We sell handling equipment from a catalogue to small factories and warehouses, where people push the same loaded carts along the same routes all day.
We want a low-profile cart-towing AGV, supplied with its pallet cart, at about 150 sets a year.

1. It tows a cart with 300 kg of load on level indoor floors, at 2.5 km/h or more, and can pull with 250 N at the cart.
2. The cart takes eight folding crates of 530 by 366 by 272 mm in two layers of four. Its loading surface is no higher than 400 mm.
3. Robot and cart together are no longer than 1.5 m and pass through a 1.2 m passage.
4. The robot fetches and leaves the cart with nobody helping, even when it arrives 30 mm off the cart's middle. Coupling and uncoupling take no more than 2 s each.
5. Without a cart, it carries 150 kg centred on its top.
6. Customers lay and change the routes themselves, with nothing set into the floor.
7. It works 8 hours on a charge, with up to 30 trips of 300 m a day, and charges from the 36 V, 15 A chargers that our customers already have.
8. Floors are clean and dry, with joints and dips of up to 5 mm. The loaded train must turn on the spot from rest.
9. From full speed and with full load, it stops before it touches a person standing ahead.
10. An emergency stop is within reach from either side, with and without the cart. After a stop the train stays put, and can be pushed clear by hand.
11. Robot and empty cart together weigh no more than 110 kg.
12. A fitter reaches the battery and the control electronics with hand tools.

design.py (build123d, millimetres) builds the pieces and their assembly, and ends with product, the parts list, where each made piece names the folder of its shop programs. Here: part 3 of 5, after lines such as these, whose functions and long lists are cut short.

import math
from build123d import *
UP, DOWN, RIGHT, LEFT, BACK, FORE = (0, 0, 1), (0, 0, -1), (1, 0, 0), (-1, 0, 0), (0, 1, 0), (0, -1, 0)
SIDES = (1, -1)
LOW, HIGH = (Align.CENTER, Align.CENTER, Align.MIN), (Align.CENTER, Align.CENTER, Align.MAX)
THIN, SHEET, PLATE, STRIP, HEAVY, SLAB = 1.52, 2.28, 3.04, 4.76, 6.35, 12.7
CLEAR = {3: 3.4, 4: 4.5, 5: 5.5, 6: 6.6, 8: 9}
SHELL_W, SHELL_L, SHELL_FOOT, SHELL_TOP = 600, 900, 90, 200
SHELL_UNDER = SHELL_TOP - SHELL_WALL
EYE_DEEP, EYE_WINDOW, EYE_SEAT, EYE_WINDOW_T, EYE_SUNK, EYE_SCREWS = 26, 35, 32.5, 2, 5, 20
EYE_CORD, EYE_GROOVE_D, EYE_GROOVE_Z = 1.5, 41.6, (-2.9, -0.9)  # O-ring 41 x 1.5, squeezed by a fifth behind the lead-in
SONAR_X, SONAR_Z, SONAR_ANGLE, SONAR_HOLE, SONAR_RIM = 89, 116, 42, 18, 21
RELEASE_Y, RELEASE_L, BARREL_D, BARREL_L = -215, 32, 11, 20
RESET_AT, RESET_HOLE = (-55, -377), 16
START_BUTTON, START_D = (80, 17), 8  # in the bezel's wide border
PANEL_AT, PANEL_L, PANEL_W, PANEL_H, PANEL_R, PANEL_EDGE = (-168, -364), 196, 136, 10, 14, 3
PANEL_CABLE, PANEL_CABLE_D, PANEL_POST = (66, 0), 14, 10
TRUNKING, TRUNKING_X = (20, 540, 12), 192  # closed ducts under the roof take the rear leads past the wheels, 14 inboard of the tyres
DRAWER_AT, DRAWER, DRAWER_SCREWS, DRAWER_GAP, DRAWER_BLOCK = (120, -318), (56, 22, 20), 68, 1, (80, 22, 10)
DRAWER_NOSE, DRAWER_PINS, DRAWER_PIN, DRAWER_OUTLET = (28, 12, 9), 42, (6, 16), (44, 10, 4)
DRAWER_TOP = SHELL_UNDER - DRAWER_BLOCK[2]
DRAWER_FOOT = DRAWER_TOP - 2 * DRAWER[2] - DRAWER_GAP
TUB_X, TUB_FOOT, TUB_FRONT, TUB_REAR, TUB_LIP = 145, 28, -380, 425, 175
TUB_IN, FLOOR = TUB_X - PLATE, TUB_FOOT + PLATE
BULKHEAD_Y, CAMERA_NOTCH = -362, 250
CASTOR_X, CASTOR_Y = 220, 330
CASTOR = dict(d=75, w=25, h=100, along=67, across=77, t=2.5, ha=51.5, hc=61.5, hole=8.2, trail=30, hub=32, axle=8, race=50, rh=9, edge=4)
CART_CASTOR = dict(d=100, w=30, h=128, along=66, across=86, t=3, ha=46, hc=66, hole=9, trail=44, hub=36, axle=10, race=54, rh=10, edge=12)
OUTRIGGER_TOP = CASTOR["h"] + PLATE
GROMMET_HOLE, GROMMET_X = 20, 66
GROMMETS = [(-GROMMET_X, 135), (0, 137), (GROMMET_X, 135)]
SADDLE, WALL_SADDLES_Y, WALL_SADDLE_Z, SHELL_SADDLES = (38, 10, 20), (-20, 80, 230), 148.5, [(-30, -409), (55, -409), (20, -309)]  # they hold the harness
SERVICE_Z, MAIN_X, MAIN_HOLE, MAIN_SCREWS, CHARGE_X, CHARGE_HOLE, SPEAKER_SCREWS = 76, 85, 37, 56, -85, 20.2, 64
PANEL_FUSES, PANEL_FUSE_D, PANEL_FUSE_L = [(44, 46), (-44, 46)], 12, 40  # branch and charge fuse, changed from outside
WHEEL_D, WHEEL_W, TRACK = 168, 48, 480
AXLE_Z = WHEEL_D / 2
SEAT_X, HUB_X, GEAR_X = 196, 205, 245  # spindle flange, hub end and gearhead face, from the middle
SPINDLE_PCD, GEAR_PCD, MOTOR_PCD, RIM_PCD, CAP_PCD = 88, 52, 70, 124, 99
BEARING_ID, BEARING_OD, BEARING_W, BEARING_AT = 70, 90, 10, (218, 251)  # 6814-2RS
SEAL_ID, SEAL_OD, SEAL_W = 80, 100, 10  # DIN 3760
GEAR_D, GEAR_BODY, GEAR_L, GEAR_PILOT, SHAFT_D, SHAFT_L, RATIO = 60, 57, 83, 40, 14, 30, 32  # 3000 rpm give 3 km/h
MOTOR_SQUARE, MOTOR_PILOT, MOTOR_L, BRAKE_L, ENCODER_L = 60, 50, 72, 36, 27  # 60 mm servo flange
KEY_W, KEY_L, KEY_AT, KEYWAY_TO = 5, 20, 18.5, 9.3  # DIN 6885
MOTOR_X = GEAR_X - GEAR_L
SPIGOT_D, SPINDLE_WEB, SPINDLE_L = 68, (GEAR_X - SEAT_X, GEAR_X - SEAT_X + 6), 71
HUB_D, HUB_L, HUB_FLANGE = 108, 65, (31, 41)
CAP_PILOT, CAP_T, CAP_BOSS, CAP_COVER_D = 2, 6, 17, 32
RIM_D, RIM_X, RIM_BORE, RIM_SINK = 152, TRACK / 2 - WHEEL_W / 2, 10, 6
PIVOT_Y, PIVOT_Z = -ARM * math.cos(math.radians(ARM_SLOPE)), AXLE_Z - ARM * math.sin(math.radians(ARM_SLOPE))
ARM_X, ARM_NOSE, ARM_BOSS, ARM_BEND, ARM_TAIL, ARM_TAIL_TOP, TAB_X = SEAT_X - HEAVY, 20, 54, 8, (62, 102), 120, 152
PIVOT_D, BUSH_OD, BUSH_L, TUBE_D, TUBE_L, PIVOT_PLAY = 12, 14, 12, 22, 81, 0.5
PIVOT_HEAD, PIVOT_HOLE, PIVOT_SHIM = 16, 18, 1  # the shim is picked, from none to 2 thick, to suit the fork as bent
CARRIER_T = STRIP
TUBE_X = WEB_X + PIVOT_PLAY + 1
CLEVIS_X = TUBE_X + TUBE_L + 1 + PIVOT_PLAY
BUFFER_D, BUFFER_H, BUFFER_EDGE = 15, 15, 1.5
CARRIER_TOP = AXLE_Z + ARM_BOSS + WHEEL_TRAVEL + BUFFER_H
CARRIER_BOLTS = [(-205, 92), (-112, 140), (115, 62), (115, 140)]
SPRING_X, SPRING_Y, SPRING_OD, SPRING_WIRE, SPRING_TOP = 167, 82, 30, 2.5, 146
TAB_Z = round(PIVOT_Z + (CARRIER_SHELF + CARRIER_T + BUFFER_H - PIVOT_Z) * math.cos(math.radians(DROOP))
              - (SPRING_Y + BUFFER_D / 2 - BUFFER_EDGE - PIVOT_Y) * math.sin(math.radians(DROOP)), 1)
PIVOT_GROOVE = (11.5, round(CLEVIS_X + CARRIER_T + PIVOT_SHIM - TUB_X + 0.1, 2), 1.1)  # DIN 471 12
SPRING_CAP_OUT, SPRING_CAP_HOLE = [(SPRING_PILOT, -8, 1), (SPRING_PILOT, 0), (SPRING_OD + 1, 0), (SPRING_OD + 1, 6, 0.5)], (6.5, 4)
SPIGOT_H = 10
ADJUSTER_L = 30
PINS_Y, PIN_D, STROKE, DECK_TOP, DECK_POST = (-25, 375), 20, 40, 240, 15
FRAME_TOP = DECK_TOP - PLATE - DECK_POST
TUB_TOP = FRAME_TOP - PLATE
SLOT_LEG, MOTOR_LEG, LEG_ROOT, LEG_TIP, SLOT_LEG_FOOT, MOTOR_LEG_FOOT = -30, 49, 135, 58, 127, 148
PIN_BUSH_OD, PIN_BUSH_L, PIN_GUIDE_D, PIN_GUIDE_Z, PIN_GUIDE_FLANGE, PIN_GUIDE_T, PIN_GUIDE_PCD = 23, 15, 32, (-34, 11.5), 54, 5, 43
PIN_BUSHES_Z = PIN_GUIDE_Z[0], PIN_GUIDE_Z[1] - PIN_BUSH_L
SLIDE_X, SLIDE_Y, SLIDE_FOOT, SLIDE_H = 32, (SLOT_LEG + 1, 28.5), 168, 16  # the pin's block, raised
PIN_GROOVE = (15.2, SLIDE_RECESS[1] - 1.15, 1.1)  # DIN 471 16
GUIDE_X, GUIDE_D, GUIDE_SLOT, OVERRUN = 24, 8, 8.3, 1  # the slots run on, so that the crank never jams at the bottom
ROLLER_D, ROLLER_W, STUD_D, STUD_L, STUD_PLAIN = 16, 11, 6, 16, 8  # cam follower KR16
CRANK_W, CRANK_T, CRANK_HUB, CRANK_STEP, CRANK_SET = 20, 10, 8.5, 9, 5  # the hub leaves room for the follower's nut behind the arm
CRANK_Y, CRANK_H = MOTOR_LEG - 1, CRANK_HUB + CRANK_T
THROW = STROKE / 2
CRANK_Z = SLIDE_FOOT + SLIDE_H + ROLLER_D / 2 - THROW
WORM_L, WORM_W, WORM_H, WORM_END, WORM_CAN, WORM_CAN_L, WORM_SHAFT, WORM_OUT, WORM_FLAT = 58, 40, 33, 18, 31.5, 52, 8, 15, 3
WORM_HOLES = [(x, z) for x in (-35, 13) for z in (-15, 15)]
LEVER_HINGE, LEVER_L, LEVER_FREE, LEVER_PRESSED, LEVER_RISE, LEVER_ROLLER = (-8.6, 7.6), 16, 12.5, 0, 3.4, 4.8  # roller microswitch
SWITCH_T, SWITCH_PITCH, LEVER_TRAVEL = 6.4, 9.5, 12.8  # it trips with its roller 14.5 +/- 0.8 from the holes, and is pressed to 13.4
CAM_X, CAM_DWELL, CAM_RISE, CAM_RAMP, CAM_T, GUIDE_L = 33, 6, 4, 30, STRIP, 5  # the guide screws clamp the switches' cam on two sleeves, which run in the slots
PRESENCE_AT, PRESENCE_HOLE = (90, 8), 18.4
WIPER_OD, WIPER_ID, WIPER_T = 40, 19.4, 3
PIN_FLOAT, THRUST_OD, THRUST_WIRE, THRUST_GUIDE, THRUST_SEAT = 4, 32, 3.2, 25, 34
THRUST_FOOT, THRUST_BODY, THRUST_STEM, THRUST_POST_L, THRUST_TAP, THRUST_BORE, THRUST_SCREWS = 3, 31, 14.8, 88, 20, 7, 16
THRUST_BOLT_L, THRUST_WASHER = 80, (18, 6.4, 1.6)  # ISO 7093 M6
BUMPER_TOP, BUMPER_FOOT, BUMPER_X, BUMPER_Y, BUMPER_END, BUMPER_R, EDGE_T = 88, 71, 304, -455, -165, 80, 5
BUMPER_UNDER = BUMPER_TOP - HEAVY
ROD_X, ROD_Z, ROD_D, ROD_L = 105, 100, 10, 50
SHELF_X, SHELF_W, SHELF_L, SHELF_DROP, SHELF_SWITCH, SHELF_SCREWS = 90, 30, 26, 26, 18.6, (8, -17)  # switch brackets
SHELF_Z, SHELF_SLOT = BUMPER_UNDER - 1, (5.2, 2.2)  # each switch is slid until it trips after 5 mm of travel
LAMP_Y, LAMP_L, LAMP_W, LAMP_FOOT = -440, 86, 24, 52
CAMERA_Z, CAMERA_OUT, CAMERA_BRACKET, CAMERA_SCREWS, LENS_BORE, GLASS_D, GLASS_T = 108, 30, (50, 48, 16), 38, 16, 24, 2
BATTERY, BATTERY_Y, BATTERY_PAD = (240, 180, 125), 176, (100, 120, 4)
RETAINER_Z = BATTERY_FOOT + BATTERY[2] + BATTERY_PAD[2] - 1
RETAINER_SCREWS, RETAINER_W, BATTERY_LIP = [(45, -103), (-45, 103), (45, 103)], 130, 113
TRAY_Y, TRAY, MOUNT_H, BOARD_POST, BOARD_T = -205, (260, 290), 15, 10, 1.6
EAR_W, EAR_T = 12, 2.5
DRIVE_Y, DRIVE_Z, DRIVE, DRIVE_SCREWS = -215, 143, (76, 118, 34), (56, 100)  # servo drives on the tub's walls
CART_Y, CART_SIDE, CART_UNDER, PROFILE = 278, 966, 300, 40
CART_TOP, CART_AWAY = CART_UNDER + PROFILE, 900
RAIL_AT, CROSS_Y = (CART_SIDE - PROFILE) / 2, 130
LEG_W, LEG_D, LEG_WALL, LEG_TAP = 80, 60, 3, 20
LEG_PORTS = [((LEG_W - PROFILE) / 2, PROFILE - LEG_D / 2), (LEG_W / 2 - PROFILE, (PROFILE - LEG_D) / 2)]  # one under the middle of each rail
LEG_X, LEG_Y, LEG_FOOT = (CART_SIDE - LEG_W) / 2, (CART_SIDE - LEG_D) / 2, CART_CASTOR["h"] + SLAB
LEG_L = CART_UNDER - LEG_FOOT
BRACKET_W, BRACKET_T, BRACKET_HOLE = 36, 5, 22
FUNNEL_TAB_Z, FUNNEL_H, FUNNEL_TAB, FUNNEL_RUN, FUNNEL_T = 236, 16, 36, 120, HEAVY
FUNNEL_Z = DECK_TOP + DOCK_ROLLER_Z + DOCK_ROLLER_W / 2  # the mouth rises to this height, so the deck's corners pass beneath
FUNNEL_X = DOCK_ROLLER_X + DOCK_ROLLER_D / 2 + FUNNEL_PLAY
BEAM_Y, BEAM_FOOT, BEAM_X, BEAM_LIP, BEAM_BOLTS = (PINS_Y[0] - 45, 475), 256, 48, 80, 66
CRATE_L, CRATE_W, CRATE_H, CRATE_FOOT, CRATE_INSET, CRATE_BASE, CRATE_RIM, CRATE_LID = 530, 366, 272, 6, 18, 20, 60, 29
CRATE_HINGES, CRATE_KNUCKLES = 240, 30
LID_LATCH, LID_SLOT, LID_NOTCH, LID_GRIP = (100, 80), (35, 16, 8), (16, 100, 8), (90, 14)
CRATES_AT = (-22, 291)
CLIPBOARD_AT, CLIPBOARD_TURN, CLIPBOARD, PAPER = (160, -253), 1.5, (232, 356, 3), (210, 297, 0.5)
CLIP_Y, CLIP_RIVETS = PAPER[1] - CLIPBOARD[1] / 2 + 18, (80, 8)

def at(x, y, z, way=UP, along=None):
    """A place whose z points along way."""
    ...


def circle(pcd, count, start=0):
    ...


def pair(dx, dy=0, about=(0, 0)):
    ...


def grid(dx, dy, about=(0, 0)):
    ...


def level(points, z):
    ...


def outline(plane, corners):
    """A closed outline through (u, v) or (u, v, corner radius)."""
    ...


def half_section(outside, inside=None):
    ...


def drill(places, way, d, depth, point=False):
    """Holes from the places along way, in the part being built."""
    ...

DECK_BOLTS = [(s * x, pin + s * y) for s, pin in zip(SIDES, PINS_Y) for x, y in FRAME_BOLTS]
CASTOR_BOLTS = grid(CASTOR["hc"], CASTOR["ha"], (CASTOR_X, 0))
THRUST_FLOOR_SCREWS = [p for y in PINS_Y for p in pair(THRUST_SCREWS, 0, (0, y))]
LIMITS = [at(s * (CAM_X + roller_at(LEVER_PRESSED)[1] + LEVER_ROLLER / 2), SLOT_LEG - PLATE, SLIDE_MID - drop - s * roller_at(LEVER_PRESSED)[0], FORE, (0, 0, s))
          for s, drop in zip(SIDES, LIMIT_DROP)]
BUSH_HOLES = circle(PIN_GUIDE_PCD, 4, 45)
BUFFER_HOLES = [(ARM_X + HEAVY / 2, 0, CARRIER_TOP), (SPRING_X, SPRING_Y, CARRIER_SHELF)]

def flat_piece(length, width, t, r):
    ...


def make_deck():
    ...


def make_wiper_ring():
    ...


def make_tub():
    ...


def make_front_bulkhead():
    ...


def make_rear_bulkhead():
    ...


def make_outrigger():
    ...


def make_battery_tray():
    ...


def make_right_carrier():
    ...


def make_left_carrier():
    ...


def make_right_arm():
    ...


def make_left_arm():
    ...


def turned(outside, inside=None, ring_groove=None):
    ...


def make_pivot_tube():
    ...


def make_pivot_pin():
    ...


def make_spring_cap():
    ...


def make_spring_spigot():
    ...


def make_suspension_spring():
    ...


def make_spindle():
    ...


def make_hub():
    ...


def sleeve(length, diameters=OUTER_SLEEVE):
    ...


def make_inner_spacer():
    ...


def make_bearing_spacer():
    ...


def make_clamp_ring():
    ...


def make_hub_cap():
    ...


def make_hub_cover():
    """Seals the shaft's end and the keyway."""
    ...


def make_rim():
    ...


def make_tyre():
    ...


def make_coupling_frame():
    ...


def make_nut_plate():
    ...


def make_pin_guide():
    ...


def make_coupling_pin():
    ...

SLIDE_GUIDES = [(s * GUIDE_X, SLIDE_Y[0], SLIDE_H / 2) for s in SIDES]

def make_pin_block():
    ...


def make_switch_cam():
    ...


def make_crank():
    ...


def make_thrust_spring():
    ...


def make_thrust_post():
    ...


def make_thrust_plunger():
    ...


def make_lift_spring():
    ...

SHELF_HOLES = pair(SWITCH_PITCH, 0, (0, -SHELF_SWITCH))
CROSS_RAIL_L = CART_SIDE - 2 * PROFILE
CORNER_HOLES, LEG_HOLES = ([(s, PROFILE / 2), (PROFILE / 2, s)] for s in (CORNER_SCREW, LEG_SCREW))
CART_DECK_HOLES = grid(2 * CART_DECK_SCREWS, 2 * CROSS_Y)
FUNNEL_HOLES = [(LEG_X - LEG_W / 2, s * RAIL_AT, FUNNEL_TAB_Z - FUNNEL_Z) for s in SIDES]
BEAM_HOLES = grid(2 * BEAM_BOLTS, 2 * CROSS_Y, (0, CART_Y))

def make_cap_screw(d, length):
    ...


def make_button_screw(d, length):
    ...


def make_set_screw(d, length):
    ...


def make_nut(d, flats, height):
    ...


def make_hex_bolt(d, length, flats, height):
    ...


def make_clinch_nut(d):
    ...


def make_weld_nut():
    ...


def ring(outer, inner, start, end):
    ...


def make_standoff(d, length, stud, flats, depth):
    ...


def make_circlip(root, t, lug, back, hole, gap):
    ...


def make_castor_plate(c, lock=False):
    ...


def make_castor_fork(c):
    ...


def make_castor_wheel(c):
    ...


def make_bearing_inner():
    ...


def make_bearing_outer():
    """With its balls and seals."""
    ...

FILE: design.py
def make_hub_seal():
    r, h, w = SEAL_ID / 2, (SEAL_OD - SEAL_ID) / 2, SEAL_W
    case = [(0.93, 0), (1, 0.1), (1, 0.9), (0.93, 1), (0.76, 1), (0.72, 0.95), (0.72, 0.28)]
    lip = [(0.3, 0.28), (0.25, 0.42), (0.3, 0.56), (0.3, 0.76), (0.36, 0.8), (0.36, 0.88), (0.3, 0.95), (0.23, 0.95), (0, 0.72), (0.205, 0.28), (0.22, 0)]
    with BuildPart() as seal:
        revolve(outline(Plane.XZ, [*((r + a * h, b * w) for a, b in case), *((r + a * w, b * w) for a, b in lip)]), Axis.Z)
    return seal.part


def make_pivot_bush():
    return turned([(BUSH_OD, 1 - BUSH_L, 0.3), (BUSH_OD, 0), (20, 0), (20, 1)], [(PIVOT_D, 1 - BUSH_L), (PIVOT_D, 1, 0.4)])


def key_shape(length):
    with BuildPart() as key:
        with BuildSketch(Plane.YZ.offset(SHAFT_D / 2 - 3)):
            SlotOverall(length, KEY_W, rotation=90)
        extrude(amount=KEY_W)
    return key.part


def make_gearhead_housing():
    with BuildPart() as housing:
        with BuildSketch(Plane.XY.offset(-GEAR_L)):
            RectangleRounded(MOTOR_SQUARE, MOTOR_SQUARE, 5)
        extrude(amount=GEAR_L - GEAR_BODY)
        revolve(half_section([(GEAR_D, -GEAR_BODY), (GEAR_D, 0, 0.5), (GEAR_PILOT - 0.02, 0), (GEAR_PILOT - 0.02, 3, 0.5)]), Axis.Z)
        revolve(half_section([(MOTOR_PILOT, -GEAR_L), (MOTOR_PILOT, 4 - GEAR_L), (20, 4 - GEAR_L), (20, 5.9 - GEAR_L), (28.2, 5.9 - GEAR_L), (28.2, -45.9),
                              (10.2, -45.9), (10.2, -40.1), (44.2, -40.1), (44.2, -13.9), (17.1, -13.9), (17.1, 3)]), Axis.Z, mode=Mode.SUBTRACT)
        drill(level(circle(GEAR_PCD, 4, 45), 0), DOWN, 5, 10)
        drill(level(circle(MOTOR_PCD, 4, 45), -GEAR_L), UP, 4, 10)
    return housing.part


def make_gearhead_output():
    key = key_shape(KEY_L)
    with BuildPart() as output:
        revolve(half_section([(44, -40), (44, -14), (17, -14), (17, 5), (SHAFT_D - 0.01, 5), (SHAFT_D - 0.01, SHAFT_L, 0.5)]), Axis.Z)
        with Locations((0, 0, KEY_AT)):
            add(key, mode=Mode.SUBTRACT)
    return output.part


def make_gearhead_input():
    end = SHAFT_L + 1 - GEAR_L
    with BuildPart() as coupling:
        revolve(half_section([(28, 6 - GEAR_L), (28, -46), (10, -46), (10, -40.2)]), Axis.Z)
        drill([(0, 0, end)], DOWN, SHAFT_D, SHAFT_L)
        with Locations((KEYWAY_TO / 2, 0, end)):
            Box(KEYWAY_TO, KEY_W, SHAFT_L, align=HIGH, mode=Mode.SUBTRACT)
    return coupling.part


def servo_section(plane):
    with BuildSketch(plane) as section:
        Rectangle(MOTOR_SQUARE, MOTOR_SQUARE)
        with Locations(*grid(MOTOR_SQUARE, MOTOR_SQUARE)):
            RectangleRounded(20, 20, 4, mode=Mode.SUBTRACT)  # a key reaches the flange's screws
    return section.sketch


def socket_block(x, y, z, way, size, along=None):
    """A keyed socket that stands on a case."""
    with Locations(at(x, y, z, way, along)):
        Box(*size, align=LOW)
    with Locations(at(x, y, z, way, along) * Pos(0, 0, size[2])):
        Box(size[0] - 3, size[1] - 3, 4, mode=Mode.SUBTRACT)


POWER_PLUG_Z, SIGNAL_PLUG_Z = -MOTOR_L + 14, -MOTOR_L - BRAKE_L - 13


def make_servo_stator():
    body = servo_section(Plane.XY.offset(-MOTOR_L))
    with BuildPart() as stator:
        with BuildSketch():
            RectangleRounded(MOTOR_SQUARE, MOTOR_SQUARE, 5)
        extrude(amount=-8)
        extrude(body, MOTOR_L - 8, dir=UP)
        Cylinder(MOTOR_PILOT / 2 - 0.01, 3, align=LOW)
        revolve(half_section([(10.1, -MOTOR_L), (10.1, -62.1), (31, -62.1), (31, -11.9), (SHAFT_D + 0.1, -11.9), (SHAFT_D + 0.1, 3)]), Axis.Z, mode=Mode.SUBTRACT)
        drill(level(circle(MOTOR_PCD, 4, 45), 0), DOWN, CLEAR[4], 8)
        socket_block(0, -MOTOR_SQUARE / 2, POWER_PLUG_Z, FORE, (22, 18, 12))
    return stator.part


def make_servo_brake():
    body = servo_section(Plane.XY.offset(-MOTOR_L - BRAKE_L))
    with BuildPart() as brake:
        extrude(body, BRAKE_L, dir=UP)
        drill([(0, 0, -MOTOR_L)], DOWN, 10.1, BRAKE_L)
    return brake.part


def make_servo_encoder():
    top = -MOTOR_L - BRAKE_L
    with BuildPart() as encoder:
        revolve(half_section([(54, top - ENCODER_L, 3), (54, top)]), Axis.Z)
        drill([(0, 0, top)], DOWN, 10.1, 16)
        socket_block(0, -24, SIGNAL_PLUG_Z, FORE, (16, 14, 14))
    return encoder.part


def make_servo_rotor():
    key, tail = key_shape(KEY_L), -MOTOR_L - BRAKE_L - 15
    with BuildPart() as rotor:
        revolve(half_section([(10, tail), (10, -62), (30, -62), (30, -12), (SHAFT_D - 0.01, -12), (SHAFT_D - 0.01, SHAFT_L, 0.5)]), Axis.Z)
        with Locations((0, 0, KEY_AT)):
            add(key)
    return rotor.part


def make_buffer_rubber():
    with BuildPart() as rubber:
        revolve(outline(Plane.XZ, [(0, 1.5), (BUFFER_D / 2, 1.5), (BUFFER_D / 2, BUFFER_H, BUFFER_EDGE), (0, BUFFER_H)]), Axis.Z)
    return rubber.part


def make_buffer_stud():
    return turned([(4, -6, 0.4), (4, 0), (BUFFER_D, 0), (BUFFER_D, 1.5)])


def make_mount_plate():
    with BuildPart() as plate:
        revolve(half_section([(14.4, 0), (14.4, 1.5), (6.2, 1.5), (6.2, 6.5)]), Axis.Z)
        drill([(0, 0, 0)], UP, 4, 5.5)
    return plate.part


def make_mount_rubber():
    with BuildPart() as rubber:
        revolve(half_section([(15, 1.5), (15, MOUNT_H - 1.5)]), Axis.Z)
        drill([(0, 0, 0)], UP, 6.2, 6.5)
        drill([(0, 0, MOUNT_H)], DOWN, 6.2, 6.5)
    return rubber.part


def make_eye_ring():
    with BuildPart() as ring:
        with Locations((0, 0, sum(EYE_GROOVE_Z) / 2)):
            Torus((EYE_GROOVE_D + EYE_CORD) / 2, EYE_CORD / 2)
    return ring.part


def make_grommet():
    return turned([(25, -SHEET - 2, 0.7), (25, -SHEET), (GROMMET_HOLE, -SHEET), (GROMMET_HOLE, 0), (25, 0), (25, 2, 0.7)], [(15, -SHEET - 2, 0.4), (15, 2, 0.4)])


def make_saddle():
    length, width, height = SADDLE
    with BuildPart() as saddle:
        Box(length, 2 * width, 1, align=LOW)
        with BuildSketch(Plane.XZ):
            with Locations((0, height / 2)):
                RectangleRounded(length, height, 2.5)
                RectangleRounded(length - 2.4, height - 2.4, 1.3, mode=Mode.SUBTRACT)
        extrude(amount=width / 4, both=True)
        with Locations((0, 0, height)):  # the wires are pushed in through this slit
            Box(1, width, 4, mode=Mode.SUBTRACT)
    return saddle.part


def make_trunking():
    width, length, height = TRUNKING
    with BuildPart() as trunking:
        with BuildSketch(Plane.XZ):
            with Locations((0, height / 2)):
                RectangleRounded(width, height, 1)
                Rectangle(width - 2, height - 2, mode=Mode.SUBTRACT)
            with Locations(*pair(width, 0, (0, height - 3))):  # the seams of its lid
                Rectangle(0.6, 0.5, mode=Mode.SUBTRACT)
        extrude(amount=length / 2, both=True)
    return trunking.part


def make_pin_bush():
    return turned(*sleeve(PIN_BUSH_L, (PIN_BUSH_OD, PIN_D + 0.03)))


def make_worm_gearbox():
    with BuildPart() as gearbox:
        with BuildSketch():
            with Locations((WORM_END - WORM_L / 2, 0)):
                RectangleRounded(WORM_L, WORM_W, 3)
        extrude(amount=-WORM_H)
        Cylinder(6.5, 1, align=LOW)
        drill([(0, 0, 1)], DOWN, WORM_SHAFT + 0.1, WORM_H + 1)
        drill(level(WORM_HOLES, 0), DOWN, 4, 6)
    return gearbox.part


WORM_BACK = WORM_END - WORM_L - WORM_CAN_L


def make_worm_motor():
    with BuildPart() as motor:
        with Locations(at(WORM_BACK, 0, -WORM_H / 2, RIGHT)):
            Cylinder(WORM_CAN / 2, WORM_CAN_L, align=LOW)
            Cylinder(0.2 * WORM_CAN, 2.4, align=HIGH)
        with Locations(*[(WORM_BACK - 4, s * WORM_CAN / 3, -WORM_H / 2) for s in SIDES]):  # tags
            Box(8, 0.5, 2.8)
    return motor.part


def make_worm_shaft():
    with BuildPart() as shaft:
        revolve(half_section([(WORM_SHAFT - 0.02, -WORM_H), (WORM_SHAFT - 0.02, WORM_OUT, 0.4)]), Axis.Z)
        with Locations((WORM_FLAT + WORM_SHAFT / 2, 0, WORM_OUT)):
            Box(WORM_SHAFT, WORM_SHAFT, 12, align=HIGH, mode=Mode.SUBTRACT)
    return shaft.part


def make_follower_stud():
    with BuildPart() as stud:
        revolve(half_section([(STUD_D, -STUD_L, 0.6), (STUD_D, -STUD_PLAIN), (STUD_D - 0.01, -STUD_PLAIN), (STUD_D - 0.01, 0), (11, 0),
                              (11, 0.5), (8, 0.5), (8, ROLLER_W + 0.7), (11, ROLLER_W + 0.7), (11, ROLLER_W + 1.4)]), Axis.Z)
        with BuildSketch(Plane.XY.offset(ROLLER_W + 1.4)):
            RegularPolygon(1.5, 6, major_radius=False)
        extrude(amount=-3, mode=Mode.SUBTRACT)
    return stud.part


def make_follower_roller():
    return turned([(ROLLER_D, 0.6, 0.3), (ROLLER_D, ROLLER_W + 0.6, 0.3)], [(8.06, 0.6), (8.06, ROLLER_W + 0.6)])


def make_switch_case():
    with BuildPart() as case:
        with Locations((0, 2.2, 0)):
            Box(19.8, 10.2, SWITCH_T, align=LOW)
        drill(level(pair(SWITCH_PITCH), 0), UP, 2.35, SWITCH_T)
        with Locations((-2.5, 5.9, SWITCH_T / 2)):  # the plunger's guide
            Box(2.9, 2.8, 2.1, mode=Mode.SUBTRACT)
        with Locations((*LEVER_HINGE, SWITCH_T / 2)):
            Cylinder(0.65, 3.8, mode=Mode.SUBTRACT)
        with Locations(*[(x, -6.1, SWITCH_T / 2) for x in (-8, 0.8, 8)]):  # terminals
            Box(0.5, 6.4, 3.2)
    return case.part


def make_switch_lever():
    """About its hinge, lying along x."""
    with BuildPart() as lever:
        Cylinder(0.6, 3.6)
        with Locations((LEVER_L / 2, 0, 0)):
            Box(LEVER_L, 0.3, 3.6)
        with Locations(*[(LEVER_L, LEVER_RISE / 2, s * 1.65) for s in SIDES]):
            Box(2, LEVER_RISE + 0.3, 0.3)
        with Locations((LEVER_L, LEVER_RISE, 0)):
            Cylinder(LEVER_ROLLER / 2, 3)
        with Locations(at(5.9, 0, 0, FORE)):  # plunger
            Cylinder(0.9, 2.4, align=LOW)
    return lever.part


def make_stop_body():
    with BuildPart() as body:
        revolve(half_section([(22, -13), (22, 0), (29.5, 0), (29.5, 11, 1)]), Axis.Z)
        drill([(0, 0, 11)], DOWN, 18.3, 6)
    return body.part


def make_stop_head():
    with BuildPart() as head:
        revolve(outline(Plane.XZ, [(0, 10.2), (9, 10.2), (9, 20), (20, 20, 1.5), (20, 39, 9.5), (0, 39)]), Axis.Z)
    return head.part


def make_stop_contacts():
    with BuildPart() as contacts:
        with Locations((0, 0, -13)):
            Box(29.5, 29.5, 6, align=HIGH)
        with Locations(*level(pair(10), -19)):
            Box(9.7, 38, 28, align=HIGH)
        drill(level(grid(10, 28), -47), UP, 6.5, 2)  # terminal screws
    return contacts.part


def make_reset_button():
    return turned([(12, -24), (12, -18), (RESET_HOLE - 0.2, -18), (RESET_HOLE - 0.2, 0), (19, 0), (19, 2, 0.8), (12, 2), (12, 3, 0.4)])


def make_release_switch():
    with BuildPart() as switch:
        revolve(half_section([(12, -RELEASE_L), (12, 6 - RELEASE_L), (RESET_HOLE - 0.2, 6 - RELEASE_L), (RESET_HOLE - 0.2, 0), (19, 0), (19, 2, 0.8)]), Axis.Z)
        drill([(0, 0, -BARREL_L)], UP, BARREL_D + 0.1, BARREL_L + 2)
        drill([(0, 0, -BARREL_L - 0.1)], UP, BARREL_D + 2.2, 2.2)  # the barrel's collar runs here
    return switch.part


def make_release_barrel():
    with BuildPart() as barrel:
        revolve(half_section([(BARREL_D + 2, -BARREL_L), (BARREL_D + 2, 2 - BARREL_L), (BARREL_D, 2 - BARREL_L), (BARREL_D, 2, 0.3)]), Axis.Z)
        with Locations((0, 0, 2)):  # keyway
            Box(1.6, 7, BARREL_L - 4, align=HIGH, mode=Mode.SUBTRACT)
    return barrel.part


def make_start_button():
    return turned([(6, -24), (6, -19), (START_D, -19), (START_D, 0), (11, 0), (11, 1.5, 0.5), (6.5, 1.5), (6.5, 3, 0.4)])


def make_panel_fuse():
    with BuildPart() as holder:
        revolve(half_section([(3, -PANEL_FUSE_L), (3, 6 - PANEL_FUSE_L), (9, 6 - PANEL_FUSE_L), (9, -12), (PANEL_FUSE_D, -12), (PANEL_FUSE_D, 0), (16, 0), (16, 3), (13, 3), (13, 13, 1)]), Axis.Z)
        with Locations((4.9, 0, 12 - PANEL_FUSE_L)):  # the side tag
            Box(1.2, 3, 8)
    return holder.part


def make_sonar():
    return turned([(8, -19), (8, -16), (SONAR_HOLE - 0.3, -16, 1), (SONAR_HOLE - 0.3, 0), (SONAR_RIM, 0), (SONAR_RIM, 1.5, 0.6)])


def make_range_sensor():
    with BuildPart() as sensor:
        with BuildSketch():
            RectangleRounded(28, 24, 6)
        extrude(amount=13)
        with Locations(*level(pair(13), 13)):  # emitter and receiver
            Cylinder(4.5, 2, align=LOW)
        Cylinder(4, 6, align=HIGH)
        drill(level(pair(EYE_SCREWS), 0), UP, 3, 7)
    return sensor.part


def make_presence_sensor():
    return turned([(12, -42), (12, -36), (18, -36), (18, 13, 0.5)])

def make_camera():
    with BuildPart() as camera:
        Box(CAMERA_SCREWS + 8, 30, 3, align=LOW)
        Box(28, 30, 22, align=LOW)
        Cylinder(7, 12, align=HIGH)  # lens, M12 x 0.5
        drill(level(pair(CAMERA_SCREWS), 0), UP, CLEAR[3], 3)
        socket_block(0, 15, GROMMETS[1][1] - CAMERA_Z - CAMERA_BRACKET[2], BACK, (12, 8, 3))
    return camera.part


def module(size, screws, sockets=(), fins=0, studs=(), ears=False):
    """A bought case with tapped holes M4 beneath or an ear at each end, and sockets, fins or terminal studs on top."""
    l, w, h = size
    with BuildPart() as case:
        with BuildSketch():
            RectangleRounded(l, w, 3)
        extrude(amount=h)
        if ears:
            with BuildSketch():
                SlotCenterPoint((0, 0), screws[1], EAR_W)
            extrude(amount=EAR_T)
        if fins:
            with Locations(*[(0, (k - (fins - 1) / 2) * 7, h) for k in range(fins)]):
                Box(0.55 * l, 3.5, 12, mode=Mode.SUBTRACT)
        for x, y, *plug in sockets:
            socket_block(x, y, h, UP, (*plug, 6))
        if studs:
            with Locations(*level(studs, h)):
                Cylinder(5, 3, align=LOW)
                Cylinder(2.5, 9, align=LOW)
        drill(level(screws, 0), UP, CLEAR[4] if ears else 4, 8)
    return case.part


def drawer_case():
    with BuildPart() as case:
        add(module(DRAWER, pair(DRAWER_SCREWS), ears=True))
        with Locations(at(0, DRAWER[1] / 2, DRAWER[2] / 2, BACK)):
            Box(*DRAWER_OUTLET, align=LOW)
    return case.part


def make_drawer_plug():
    d, length = DRAWER_PIN
    with BuildPart() as plug:
        add(drawer_case())
        with Locations((0, 0, DRAWER[2])):
            Box(*DRAWER_NOSE, align=LOW)
        with Locations(*level(pair(DRAWER_PINS), DRAWER[2])):
            add(turned([(d, 0), (d, length - 5), (1, length)]))
    return plug.part


def make_drawer_socket():
    d, length = DRAWER_PIN
    with BuildPart() as socket:
        add(drawer_case())
        with Locations((0, 0, DRAWER[2])):
            Box(*(side + 0.4 for side in DRAWER_NOSE), align=HIGH, mode=Mode.SUBTRACT)
        with Locations(*level(pair(DRAWER_PINS), DRAWER[2])):
            add(turned([(d + 0.3, -length - 1), (d + 0.3, -3), (2 * d, 0)]), mode=Mode.SUBTRACT)
    return socket.part


def make_main_switch():
    with BuildPart() as switch:
        with BuildSketch():
            RectangleRounded(MAIN_SCREWS + 12, 48, 8)
        extrude(amount=-10)
        Cylinder(22, 34, align=HIGH)
        with Locations(*level(pair(22), -34)):  # terminal studs
            Cylinder(3, 10, align=HIGH)
        drill([(0, 0, 0)], DOWN, 12.1, 14)
        drill([(0, 0, -11)], DOWN, 16.4, 3)  # the knob's collar runs here
        drill(level(pair(MAIN_SCREWS), 0), DOWN, 4, 8)
    return switch.part


def make_main_knob():
    with BuildPart() as knob:
        revolve(half_section([(16, -13.9), (16, -11.1), (12, -11.1), (12, 0.2), (MAIN_HOLE - 2, 0.2), (MAIN_HOLE - 2, 7, 1)]), Axis.Z)
        with BuildSketch(Plane.XY.offset(7)):
            SlotOverall(MAIN_HOLE - 5, 9, rotation=90)
        extrude(amount=14)
    return knob.part


def make_charge_socket():
    """Its contacts are sleeves, sunk in the insulator: plus, minus and two for the pilot loop."""
    contacts = circle(11, 4, 45)
    with BuildPart() as socket:
        revolve(half_section([(20, -8.5), (20, -2.5), (24, -2.5), (24, 0), (20, 0), (20, 13, 0.4)]), Axis.Z)
        add(ring(18, 16, 4, 13), mode=Mode.SUBTRACT)
        drill(level(contacts, 13), DOWN, 2.4, 12)
        with Locations(*level(contacts, -13.5)):
            Cylinder(1, 5, align=LOW)
    return socket.part


def make_charge_cap():
    with BuildPart() as cap:
        revolve(half_section([(24, 6), (24, 15, 1)]), Axis.Z)
        drill([(0, 0, 6)], UP, 20, 7)
    return cap.part


def make_speaker():
    with BuildPart() as speaker:
        with BuildSketch():
            SlotOverall(SPEAKER_SCREWS + 12, 24)
            Circle(26)
        extrude(amount=-8)
        revolve(half_section([(34, -28, 1), (34, -18), (50, -8)]), Axis.Z)
        revolve(half_section([(14, -7), (46, 0)]), Axis.Z, mode=Mode.SUBTRACT)
        drill(level(pair(SPEAKER_SCREWS), 0), DOWN, 4, 7)
    return speaker.part


BATTERY_SOCKETS = [(98, 60, 18, 28), (-98, 60, 14, 22)]  # load, and charge with data


def make_battery():
    with BuildPart() as battery:
        with BuildSketch():
            RectangleRounded(*BATTERY[:2], 8)
        extrude(amount=BATTERY[2])
        chamfer(battery.edges().group_by(Axis.Z)[0] + battery.edges().group_by(Axis.Z)[-1], 2)
        with Locations(*[(s * (BATTERY[0] / 2 - 22), -25, BATTERY[2]) for s in SIDES]):  # finger grips
            Box(22, 80, 22, align=HIGH, mode=Mode.SUBTRACT)
        for x, y, *plug in BATTERY_SOCKETS:
            socket_block(x, y, BATTERY[2], UP, (*plug, 6))
    return battery.part


def make_bumper_edge():
    """Extruded rubber, bonded round the carrier's edge and under it."""
    def plan(z, grow):
        return outline(Plane.XY.offset(z), [(BUMPER_X + grow, BUMPER_Y - grow, BUMPER_R + grow), (BUMPER_X + grow, BUMPER_END), (-BUMPER_X - grow, BUMPER_END), (-BUMPER_X - grow, BUMPER_Y - grow, BUMPER_R + grow)])
    with BuildPart() as edge:
        extrude(plan(BUMPER_FOOT, EDGE_T), BUMPER_TOP - 1.5 - BUMPER_FOOT, dir=UP)
        fillet([e for e in edge.edges() if abs(e.tangent_at(0.5).Z) < 0.5 and e.center().Y < BUMPER_END - 1], 3.5)
        extrude(plan(BUMPER_UNDER, 0), HEAVY, dir=UP, mode=Mode.SUBTRACT)
        extrude(plan(BUMPER_FOOT, -2.5), BUMPER_TOP, dir=UP, mode=Mode.SUBTRACT)
    return edge.part


# ---------------------------------------------------------------- the user's load

def crate_band(z, height, inset, wall):
    with BuildSketch(Plane.XY.offset(z)) as band:
        RectangleRounded(CRATE_L - 2 * inset - 1, CRATE_W - 2 * inset - 1, 8)
        RectangleRounded(CRATE_L - 2 * (inset + wall) - 1, CRATE_W - 2 * (inset + wall) - 1, 6, mode=Mode.SUBTRACT)
    extrude(band.sketch, height)


def make_crate_base():
    with BuildPart() as base:
        with BuildSketch():
            RectangleRounded(CRATE_L - 1, CRATE_W - 1, 8)
        extrude(amount=3)
        crate_band(0, CRATE_BASE, 0, 12)
        crate_band(-CRATE_FOOT, CRATE_FOOT, CRATE_INSET, 10)
    return base.part


def make_crate_walls():
    high = CRATE_H - CRATE_RIM - CRATE_BASE
    with BuildPart() as walls:
        crate_band(CRATE_BASE, high, 7, 4)
        with Locations(*level(grid(CRATE_L - 34, CRATE_W - 14), CRATE_BASE)):  # corner posts
            Box(22, 6, high, align=LOW)
        with Locations(*level(pair(0, CRATE_W - 14), CRATE_BASE + high / 2)):  # the long walls fold on this hinge
            Box(CRATE_L - 40, 7, 20)
        with Locations(*level(grid(CRATE_L - 14, CRATE_W - 60), CRATE_BASE), *level(grid(CRATE_L - 14, CRATE_W - 130), CRATE_BASE)):  # ribs of the end flaps
            Box(6, 10, high, align=LOW)
        with Locations(*level(pair(CRATE_L - 18), CRATE_H - CRATE_RIM)):  # the flaps reach up into the grips
            Box(3, 104, 14, align=LOW)
        for k in (-1, 0, 1):  # knuckles at the foot of each wall
            with Locations(*level(pair(0, CRATE_W - 12, (CRATE_KNUCKLES * k, 0)), CRATE_BASE), *level(pair(CRATE_L - 12, 0, (0, CRATE_KNUCKLES * k)), CRATE_BASE)):
                Box(9, 9, 10, align=LOW)
    return walls.part


def make_crate_rim():
    foot = CRATE_H - CRATE_RIM
    with BuildPart() as rim:
        crate_band(foot, CRATE_RIM, 0, CRATE_INSET - 1)
        extrude(outline(Plane.YZ, [(-90, foot), (90, foot), (50, foot + 15), (-50, foot + 15)]), CRATE_L, both=True, mode=Mode.SUBTRACT)  # grips
        with Locations(*level(pair(CRATE_L), foot + 38)):
            Box(16, 90, 22, mode=Mode.SUBTRACT)
        with Locations(*level(grid(CRATE_L - 90, CRATE_W), foot + 26)):  # pockets for the lid's catches
            Box(52, 14, 30, mode=Mode.SUBTRACT)
        with Locations(*level(grid(CRATE_HINGES, CRATE_W), CRATE_H)):  # slots for the lid's hinges
            Box(55, 10, 16, mode=Mode.SUBTRACT)
    return rim.part


def make_crate_lid():
    with BuildPart() as lid:
        crate_band(CRATE_H, CRATE_LID, 0, 22)
        with Locations(*level(grid(CRATE_HINGES, CRATE_W), CRATE_H)):  # hinges
            Box(55, 10, 12, mode=Mode.SUBTRACT)
        with Locations(*level(grid(CRATE_L - 56, CRATE_W), CRATE_H + CRATE_LID - 10)):  # slots at the corners
            Box(*LID_SLOT, mode=Mode.SUBTRACT)
        with Locations(*level(pair(CRATE_L), CRATE_H + CRATE_LID)):  # thumb notches
            Box(*LID_NOTCH, mode=Mode.SUBTRACT)
        with Locations((0, (CRATE_W - LID_LATCH[1]) / 2 - 15, CRATE_H + CRATE_LID - 6)):  # the latch, where the flaps meet
            Box(*LID_LATCH, 3, align=LOW)
    return lid.part


def make_crate_flaps():
    with BuildPart() as flaps:
        with BuildSketch(Plane.XY.offset(CRATE_H + CRATE_LID - 9)):
            RectangleRounded(CRATE_L - 45, CRATE_W - 45, 6)
            with Locations((0, -CRATE_W / 4)):  # finger slot
                SlotOverall(*LID_GRIP, rotation=90, mode=Mode.SUBTRACT)
        extrude(amount=3)
    return flaps.part


def make_clipboard():
    with BuildPart() as board:
        add(flat_piece(*CLIPBOARD, 6))
        drill(level(pair(CLIP_RIVETS[0], 0, (0, CLIP_Y + CLIP_RIVETS[1])), 0), UP, 4, CLIPBOARD[2])
    return board.part


def make_clip():
    with BuildPart() as clip:
        with Locations((0, 14, 0)):
            Box(112, 26, 1.2, align=LOW)
        with Locations(at(0, 20, 5, RIGHT)):
            Cylinder(5, 100)
        with Locations(*pair(CLIP_RIVETS[0], 0, (0, CLIP_RIVETS[1]))):
            Cylinder(2, CLIPBOARD[2], align=HIGH)
        with BuildSketch(Plane.XY.offset(1)):  # the jaw
            with Locations((0, -2)):
                RectangleRounded(104, 36, 6)
                RectangleRounded(98, 30, 3, mode=Mode.SUBTRACT)
        extrude(amount=2.5)
    return clip.part


# ---------------------------------------------------------------- assembly

AXLES = [Pos(0, 0, AXLE_Z) * Rot(0, 90 * s, 0) for s in SIDES]  # right, left; z runs outward from the middle
UNITS = [Pos(0, PINS_Y[0], 0), Pos(0, PINS_Y[1], 0) * Rot(0, 0, 180)]  # front, rear
WORMS = [u * at(0, MOTOR_LEG + PLATE, CRANK_Z, FORE) for u in UNITS]
CRANKS = [w * Pos(0, 0, MOTOR_LEG + PLATE - CRANK_Y) for w in WORMS]
PINS = [u * Pos(0, 0, SLIDE_FOOT - drop) for u, drop in zip(UNITS, (PIN_FLOAT, 0))]
FOLLOWERS = [crank * Pos(0, THROW, CRANK_H) for crank in CRANKS]
CORNERS = [(1, -1), (-1, -1), (1, 1), (-1, 1)]
OUTRIGGERS = [Pos(0, y * CASTOR_Y, 0) * Rot(0, 0, 90 - 90 * x) for x, y in CORNERS]
CASTORS = [Pos(x * CASTOR_X, y * CASTOR_Y, CASTOR["h"]) * Rot(0, 0, -90) for x, y in CORNERS]
SHELVES = [Pos(s * SHELF_X, BULKHEAD_Y, SHELF_Z) for s in SIDES]
SWITCHES = [*(u * place for u in UNITS for place in LIMITS), SHELVES[0] * at(0, -SHELF_SWITCH, SWITCH_T, DOWN, RIGHT), SHELVES[1] * at(0, -SHELF_SWITCH, 0, UP, LEFT)]
LEVER_SLOPES = [LEVER_PRESSED, LEVER_FREE] * 2 + [LEVER_FREE] * 2
LEVERS = [s * Pos(*LEVER_HINGE, SWITCH_T / 2) * Rot(0, 0, slope) for s, slope in zip(SWITCHES, LEVER_SLOPES)]
DRIVES = [at(s * TUB_IN, DRIVE_Y, DRIVE_Z, (-s, 0, 0), UP) for s in SIDES]
PANEL = Pos(*PANEL_AT, SHELL_TOP)
PANEL_BOARD_PLACE = Pos(*PANEL_AT, SHELL_UNDER - PANEL_POST) * Rot(180, 0, 0)
LAMP = Pos(0, LAMP_Y, LAMP_FOOT)
CAMERA = Pos(0, BULKHEAD_Y - CAMERA_OUT, CAMERA_Z)
PRESENCE = UNITS[0] * Pos(*PRESENCE_AT, FRAME_TOP)
SADDLES = [*(at(s * TUB_IN, y, WALL_SADDLE_Z, (-s, 0, 0), UP) for s in SIDES for y in WALL_SADDLES_Y), *(at(x, y, SHELL_UNDER, DOWN, BACK) for x, y in SHELL_SADDLES)]
DRAWER_SOCKET, DRAWER_PLUG = at(*DRAWER_AT, DRAWER_FOOT, UP, BACK), at(*DRAWER_AT, DRAWER_TOP, DOWN, FORE)
THRUSTS = [Pos(0, y, FLOOR) for y in PINS_Y]
FLIP = Rot(180, 0, 0)

CART = Pos(0, CART_Y, 0)
RAIL_Z = CART_UNDER + PROFILE / 2
FRAME_RAILS = [CART * Rot(0, 0, turn) * at(0, -RAIL_AT, RAIL_Z, RIGHT) for turn in (90, 270, 0, 180)]  # right, left, front, rear
CROSS_RAILS = [CART * Rot(0, 0, turn) * at(0, CROSS_Y, RAIL_Z, RIGHT) for turn in (180, 0)]
FEET = [CART * Pos(x * LEG_X, y * LEG_Y, CART_CASTOR["h"]) for x, y in CORNERS]
FOOT_PLATES = [foot * Rot(0, 0, 90 + 90 * y) for foot, (_, y) in zip(FEET, CORNERS)]
FOOT_SEATS = [foot * at(x * u, -y * v, 0, DOWN) for foot, (x, y) in zip(FEET, CORNERS) for u, v in LEG_PORTS]
CART_CASTORS = [foot * Rot(0, 0, -90) for foot in FEET]
LEGS = [foot * Pos(0, 0, SLAB + LEG_L / 2) * at(0, 0, 0, (0, 0, -x * y), (x, 0, 0)) for foot, (x, y) in zip(FEET, CORNERS)]
CORNER_PLATES = [CART * Pos(x * CART_SIDE / 2, y * CART_SIDE / 2, CART_TOP) * Rot(0, 0, turn) for (x, y), turn in zip(CORNERS, (90, 0, 180, 270))]
FUNNELS = [CART * Pos(0, 0, FUNNEL_Z) * Rot(0, 0, 90 - 90 * s) for s in SIDES]
BRACKETS = [*(CART * at(x * (LEG_X - LEG_W / 2), y * RAIL_AT, CART_UNDER, DOWN, (-x, 0, 0)) for x, y in CORNERS),
            *(CART * at(x * RAIL_AT, y * (LEG_Y - LEG_D / 2), CART_UNDER, DOWN, (0, -y, 0)) for x, y in CORNERS),
            *(CART * at(x * CROSS_RAIL_L / 2, y * (CROSS_Y + PROFILE / 2), RAIL_Z, (0, y, 0), (-x, 0, 0)) for x, y in CORNERS)]
EAR_BRACKETS = [CART * at(x * (FUNNEL_X + FUNNEL_T), y * CROSS_Y, CART_UNDER, DOWN, (x, 0, 0)) for x, y in CORNERS]
# Seats of the slot screws: on the profile's face, with x along the slot
BRACKET_SEATS = [b * seat for b in BRACKETS for seat in (at(BRACKET_HOLE, 0, 0), at(0, 0, BRACKET_HOLE, RIGHT, UP))] + [b * at(BRACKET_HOLE, 0, 0) for b in EAR_BRACKETS]
CORNER_SEATS = [c * at(x, y, 0, UP, RIGHT if x > y else BACK) for c in CORNER_PLATES for x, y in CORNER_HOLES]
DECK_SEATS = [CART * at(x, y, CART_TOP) for x, y in CART_DECK_HOLES]
FUNNEL_SEATS = [f * at(*p, LEFT, DOWN) for f in FUNNELS for p in FUNNEL_HOLES]
BEAM_SEATS = [at(x, y, CART_UNDER, DOWN, (math.copysign(1, x), 0, 0)) for x, y in BEAM_HOLES]
SLOT_SEATS = BRACKET_SEATS + CORNER_SEATS + DECK_SEATS + FUNNEL_SEATS
LINERS = [Pos(0, y, BEAM_FOOT + PLATE) for y in PINS_Y]
CRATES = [Pos(*CRATES_AT, CART_TOP + PLATE + CRATE_FOOT + layer * CRATE_H) * Rot(0, 0, turn) * Pos(CRATE_W / 2, -CRATE_L / 2, 0) for layer in (0, 1) for turn in range(0, 360, 90)]
LIDS = [crate * Rot(0, 0, turn) for crate, turn in zip(CRATES[4:], (0, 0, 180, 180))]
CLIPBOARD_PLACE = Pos(*CLIPBOARD_AT, SHELL_TOP) * Rot(0, 0, CLIPBOARD_TURN)


def copies(part, places):
    return [place * part for place in places]


def on_axles(x, points=((0, 0),), flipped=False):
    return [axle * Pos(*p, x) * (FLIP if flipped else Location()) for axle in AXLES for p in points]


def both_sides(x, y, z, way=UP):
    return [at(s * x, y, z, (s * way[0], way[1], way[2])) for s in SIDES]


def within(frames, places):
    return [frame * place for frame in frames for place in places]


def facing(points, z, way=UP):
    return [at(x, y, z, way) for x, y in points]


if __name__ == "__main__":
    cap, button = make_cap_screw, make_button_screw
    carrier_bolts = [(s * TUB_X, y, z, s) for s in SIDES for y, z in CARRIER_BOLTS]
    buffers = [at(s * x, y, z + rise, way) for s in SIDES for (x, y, z), rise, way in zip(BUFFER_HOLES, (0, CARRIER_T), (DOWN, UP))]
    rods = [at(s * ROD_X, BULKHEAD_Y, ROD_Z, FORE) for s in SIDES]
    retainer_screws = [(x, BATTERY_Y + y) for x, y in RETAINER_SCREWS]
    rear_screws = pair(MAIN_SCREWS, 0, (MAIN_X, SERVICE_Z)) + pair(SPEAKER_SCREWS, 0, (0, SERVICE_Z))
    rear_in = TUB_REAR - SHEET
    fuses = [at(x, TUB_REAR, z, BACK, (math.copysign(1, x), 0, 0)) for x, z in PANEL_FUSES]
    assembly = Compound(children=[
        Location() * make_tub(),  # Tub-1
        Location() * make_front_bulkhead(),  # Front bulkhead-1
        Location() * make_rear_bulkhead(),  # Rear bulkhead-1
        *copies(make_outrigger(), OUTRIGGERS),  # Outrigger
        Location((0, BATTERY_Y, 0)) * make_battery_tray(),  # Battery tray-1
        *copies(make_weld_nut(), within(OUTRIGGERS, facing(CASTOR_BOLTS, OUTRIGGER_TOP))),  # Castor nut
        *copies(make_weld_nut(), [at(x - s * PLATE, y, z, (-s, 0, 0)) for x, y, z, s in carrier_bolts]),  # Carrier nut
        *copies(make_clinch_nut(6), facing(DECK_BOLTS, TUB_TOP - PLATE, DOWN)),  # Frame nut
        *copies(make_clinch_nut(5), facing(retainer_screws, RETAINER_Z - THIN, DOWN)),  # Retainer nut
        *copies(make_grommet(), [at(x, BULKHEAD_Y, z, FORE) for x, z in GROMMETS]),  # Grommet
        *copies(make_castor_plate(CASTOR), CASTORS),  # Castor plate
        *copies(make_castor_fork(CASTOR), CASTORS),  # Castor fork
        *copies(make_castor_wheel(CASTOR), CASTORS),  # Castor wheel
        *copies(button(8, 12), within(OUTRIGGERS, facing(CASTOR_BOLTS, CASTOR["h"] - CASTOR["t"], DOWN))),  # Castor screw

        Location() * make_right_carrier(),  # Right carrier-1
        Location() * make_left_carrier(),  # Left carrier-1
        *copies(cap(8, 16), [at(x + s * CARRIER_T, y, z, (s, 0, 0)) for x, y, z, s in carrier_bolts]),  # Carrier screw
        Location() * make_right_arm(),  # Right arm-1
        Location() * make_left_arm(),  # Left arm-1
        *copies(make_pivot_tube(), both_sides(TUBE_X, PIVOT_Y, PIVOT_Z, RIGHT)),  # Pivot tube
        *copies(make_pivot_bush(), both_sides(TUBE_X, PIVOT_Y, PIVOT_Z, LEFT) + both_sides(TUBE_X + TUBE_L, PIVOT_Y, PIVOT_Z, RIGHT)),  # Pivot bush
        *copies(make_pivot_pin(), both_sides(TUB_X, PIVOT_Y, PIVOT_Z, RIGHT)),  # Pivot pin
        *copies(ring(18, PIVOT_D, 0, PIVOT_SHIM), both_sides(CLEVIS_X + CARRIER_T, PIVOT_Y, PIVOT_Z, RIGHT)),  # Pivot shim
        *copies(make_circlip(11.5, 1, 3.3, 1.8, 1.7, 3.3), both_sides(TUB_X + PIVOT_GROOVE[1] + 0.05, PIVOT_Y, PIVOT_Z, RIGHT)),  # Pivot circlip
        *copies(make_buffer_stud(), buffers),  # Buffer stud
        *copies(make_buffer_rubber(), buffers),  # Buffer rubber
        *copies(make_spring_spigot(), both_sides(SPRING_X, SPRING_Y, TAB_Z + HEAVY)),  # Spring spigot
        *copies(cap(5, 16), both_sides(SPRING_X, SPRING_Y, TAB_Z + HEAVY + SPIGOT_H)),  # Spigot screw
        *copies(make_suspension_spring(), both_sides(SPRING_X, SPRING_Y, TAB_Z + HEAVY)),  # Suspension spring
        *copies(make_spring_cap(), both_sides(SPRING_X, SPRING_Y, SPRING_TOP)),  # Spring cap
        *copies(make_clinch_nut(6), both_sides(SPRING_X, SPRING_Y, CARRIER_TOP, DOWN)),  # Adjuster nut
        *copies(make_hex_bolt(6, ADJUSTER_L, 10, 4), both_sides(SPRING_X, SPRING_Y, SPRING_TOP + SPRING_CAP_OUT[-1][1] - SPRING_CAP_HOLE[1] + ADJUSTER_L)),  # Adjuster screw
        *copies(make_nut(6, 10, 5.2), both_sides(SPRING_X, SPRING_Y, CARRIER_TOP + CARRIER_T)),  # Adjuster locknut
        *copies(make_spindle(), on_axles(SEAT_X)),  # Spindle
        *copies(cap(6, 14), on_axles(ARM_X, circle(SPINDLE_PCD, 4), True)),  # Spindle screw
        *copies(make_gearhead_housing(), on_axles(GEAR_X)),  # Gearhead housing
        *copies(make_gearhead_output(), on_axles(GEAR_X)),  # Gearhead output
        *copies(make_gearhead_input(), on_axles(GEAR_X)),  # Gearhead input
        *copies(cap(5, 14), on_axles(SEAT_X + SPINDLE_WEB[1], circle(GEAR_PCD, 4, 45))),  # Gearhead screw
        *copies(key_shape(KEY_L), on_axles(GEAR_X + KEY_AT)),  # Wheel key
        *copies(make_servo_stator(), on_axles(MOTOR_X)),  # Servo stator
        *copies(make_servo_rotor(), on_axles(MOTOR_X)),  # Servo rotor
        *copies(make_servo_brake(), on_axles(MOTOR_X)),  # Servo brake
        *copies(make_servo_encoder(), on_axles(MOTOR_X)),  # Servo encoder
        *copies(cap(4, 16), on_axles(MOTOR_X - 8, circle(MOTOR_PCD, 4, 45), True)),  # Servo screw
        *copies(make_hub(), on_axles(HUB_X)),  # Hub
        *copies(make_hub_seal(), on_axles(HUB_X + 1)),  # Hub seal
        *copies(make_bearing_inner(), on_axles(BEARING_AT[0]) + on_axles(BEARING_AT[1])),  # Bearing inner ring
        *copies(make_bearing_outer(), on_axles(BEARING_AT[0]) + on_axles(BEARING_AT[1])),  # Bearing outer ring
        *copies(make_bearing_spacer(), on_axles(BEARING_AT[0] + BEARING_W)),  # Bearing spacer
        *copies(make_inner_spacer(), on_axles(BEARING_AT[0] + BEARING_W)),  # Inner spacer
        *copies(make_circlip(67, 2.5, 8.1, 6.6, 3, 7.7), on_axles(BEARING_AT[1] + BEARING_W + 0.05)),  # Spindle circlip
        *copies(make_clamp_ring(), on_axles(BEARING_AT[1] + BEARING_W)),  # Clamp ring
        *copies(make_hub_cap(), on_axles(HUB_X + HUB_L)),  # Hub cap
        *copies(cap(4, 16), on_axles(HUB_X + HUB_L + CAP_T, circle(CAP_PCD, 6))),  # Hub cap screw
        *copies(make_hub_cover(), on_axles(HUB_X + HUB_L + CAP_T)),  # Hub cover
        *copies(make_rim(), on_axles(RIM_X)),  # Rim
        *copies(make_tyre(), on_axles(RIM_X)),  # Tyre
        *copies(cap(5, 20), on_axles(RIM_X + WHEEL_W - RIM_SINK, circle(RIM_PCD, 8))),  # Rim screw

        *copies(make_coupling_frame(), UNITS),  # Coupling frame
        *copies(make_worm_gearbox(), WORMS),  # Worm gearbox
        *copies(make_worm_motor(), WORMS),  # Worm motor
        *copies(make_worm_shaft(), WORMS),  # Worm shaft
        *copies(button(4, 8), within(WORMS, facing(WORM_HOLES, PLATE))),  # Worm screw
        *copies(make_crank(), CRANKS),  # Crank
        *copies(make_set_screw(6, 8), within(CRANKS, [at(WORM_FLAT + 8, 0, CRANK_SET, RIGHT)])),  # Crank set screw
        *copies(make_follower_stud(), FOLLOWERS),  # Follower stud
        *copies(make_follower_roller(), FOLLOWERS),  # Follower roller
        *copies(make_nut(STUD_D, 10, 5.2), within(FOLLOWERS, [at(0, 0, -CRANK_T, DOWN)])),  # Follower nut
        *copies(make_pin_guide(), within(UNITS, [Pos(0, 0, FRAME_TOP)])),  # Pin guide
        *copies(make_pin_bush(), within(UNITS, [Pos(0, 0, FRAME_TOP + z) for z in PIN_BUSHES_Z])),  # Pin bush
        *copies(cap(5, 14), within(UNITS, facing(BUSH_HOLES, FRAME_TOP + PIN_GUIDE_T))),  # Pin guide screw
        *copies(make_nut_plate(), within(UNITS, [Pos(0, 0, TUB_TOP - HEAVY)])),  # Nut plate
        *copies(make_coupling_pin(), PINS),  # Coupling pin
        *copies(make_pin_block(), PINS),  # Pin block
        *copies(make_circlip(PIN_GROOVE[0], 1, 3.7, 2.2, 1.7, 3.5), within(PINS, [Pos(0, 0, PIN_GROOVE[1] + 0.05)])),  # Pin circlip
        *copies(ring(GUIDE_D, 5.2, 0, GUIDE_L), within(PINS, [at(*p, FORE) for p in SLIDE_GUIDES])),  # Guide sleeve
        *copies(cap(5, 20), within(PINS, [at(*p, FORE) * Pos(0, 0, GUIDE_L + CAM_T) for p in SLIDE_GUIDES])),  # Guide screw
        *copies(make_switch_cam(), within(PINS, [at(0, SLIDE_Y[0] - GUIDE_L, SLIDE_H / 2, FORE)])),  # Switch cam
        *copies(make_thrust_post(), THRUSTS),  # Thrust post
        *copies(button(4, 10), facing(THRUST_FLOOR_SCREWS, TUB_FOOT, DOWN)),  # Thrust post screw
        THRUSTS[0] * Pos(0, 0, THRUST_FOOT) * make_thrust_spring(),  # Thrust spring-1
        THRUSTS[1] * Pos(0, 0, THRUST_FOOT) * make_lift_spring(),  # Lift spring-1
        *copies(make_thrust_plunger(), PINS),  # Thrust plunger
        *copies(ring(*THRUST_WASHER[:2], 0, THRUST_WASHER[2]), within(THRUSTS, [Pos(0, 0, THRUST_POST_L)])),  # Thrust washer
        *copies(make_hex_bolt(6, THRUST_BOLT_L, 10, 4), within(THRUSTS, [Pos(0, 0, THRUST_POST_L + THRUST_WASHER[2])])),  # Thrust bolt
        *copies(make_switch_case(), SWITCHES),  # Switch case
        *copies(make_switch_lever(), LEVERS),  # Switch lever
        *copies(cap(2, 12), within(SWITCHES[:4], facing(pair(SWITCH_PITCH), SWITCH_T)) + within(SHELVES, facing(SHELF_HOLES, SWITCH_T))),  # Switch screw
        *copies(make_nut(2, 4, 1.6), within(SWITCHES[:4], facing(pair(SWITCH_PITCH), -PLATE, DOWN)) + within(SHELVES, facing(SHELF_HOLES, -THIN, DOWN))),  # Switch nut
        PRESENCE * make_presence_sensor(),  # Cart sensor-1
        *copies(make_nut(18, 24, 4), [PRESENCE, PRESENCE * Pos(0, 0, -PLATE - 4)]),  # Cart sensor nut
        *copies(make_standoff(6, DECK_POST, 10, 10, 12), facing(DECK_BOLTS, FRAME_TOP)),  # Deck standoff
        Location() * make_deck(),  # Deck-1
        *copies(make_wiper_ring(), within(UNITS, [Pos(0, 0, DECK_TOP - PLATE - WIPER_T)])),  # Wiper ring
        *copies(button(6, 12), facing(DECK_BOLTS, DECK_TOP)),  # Deck screw
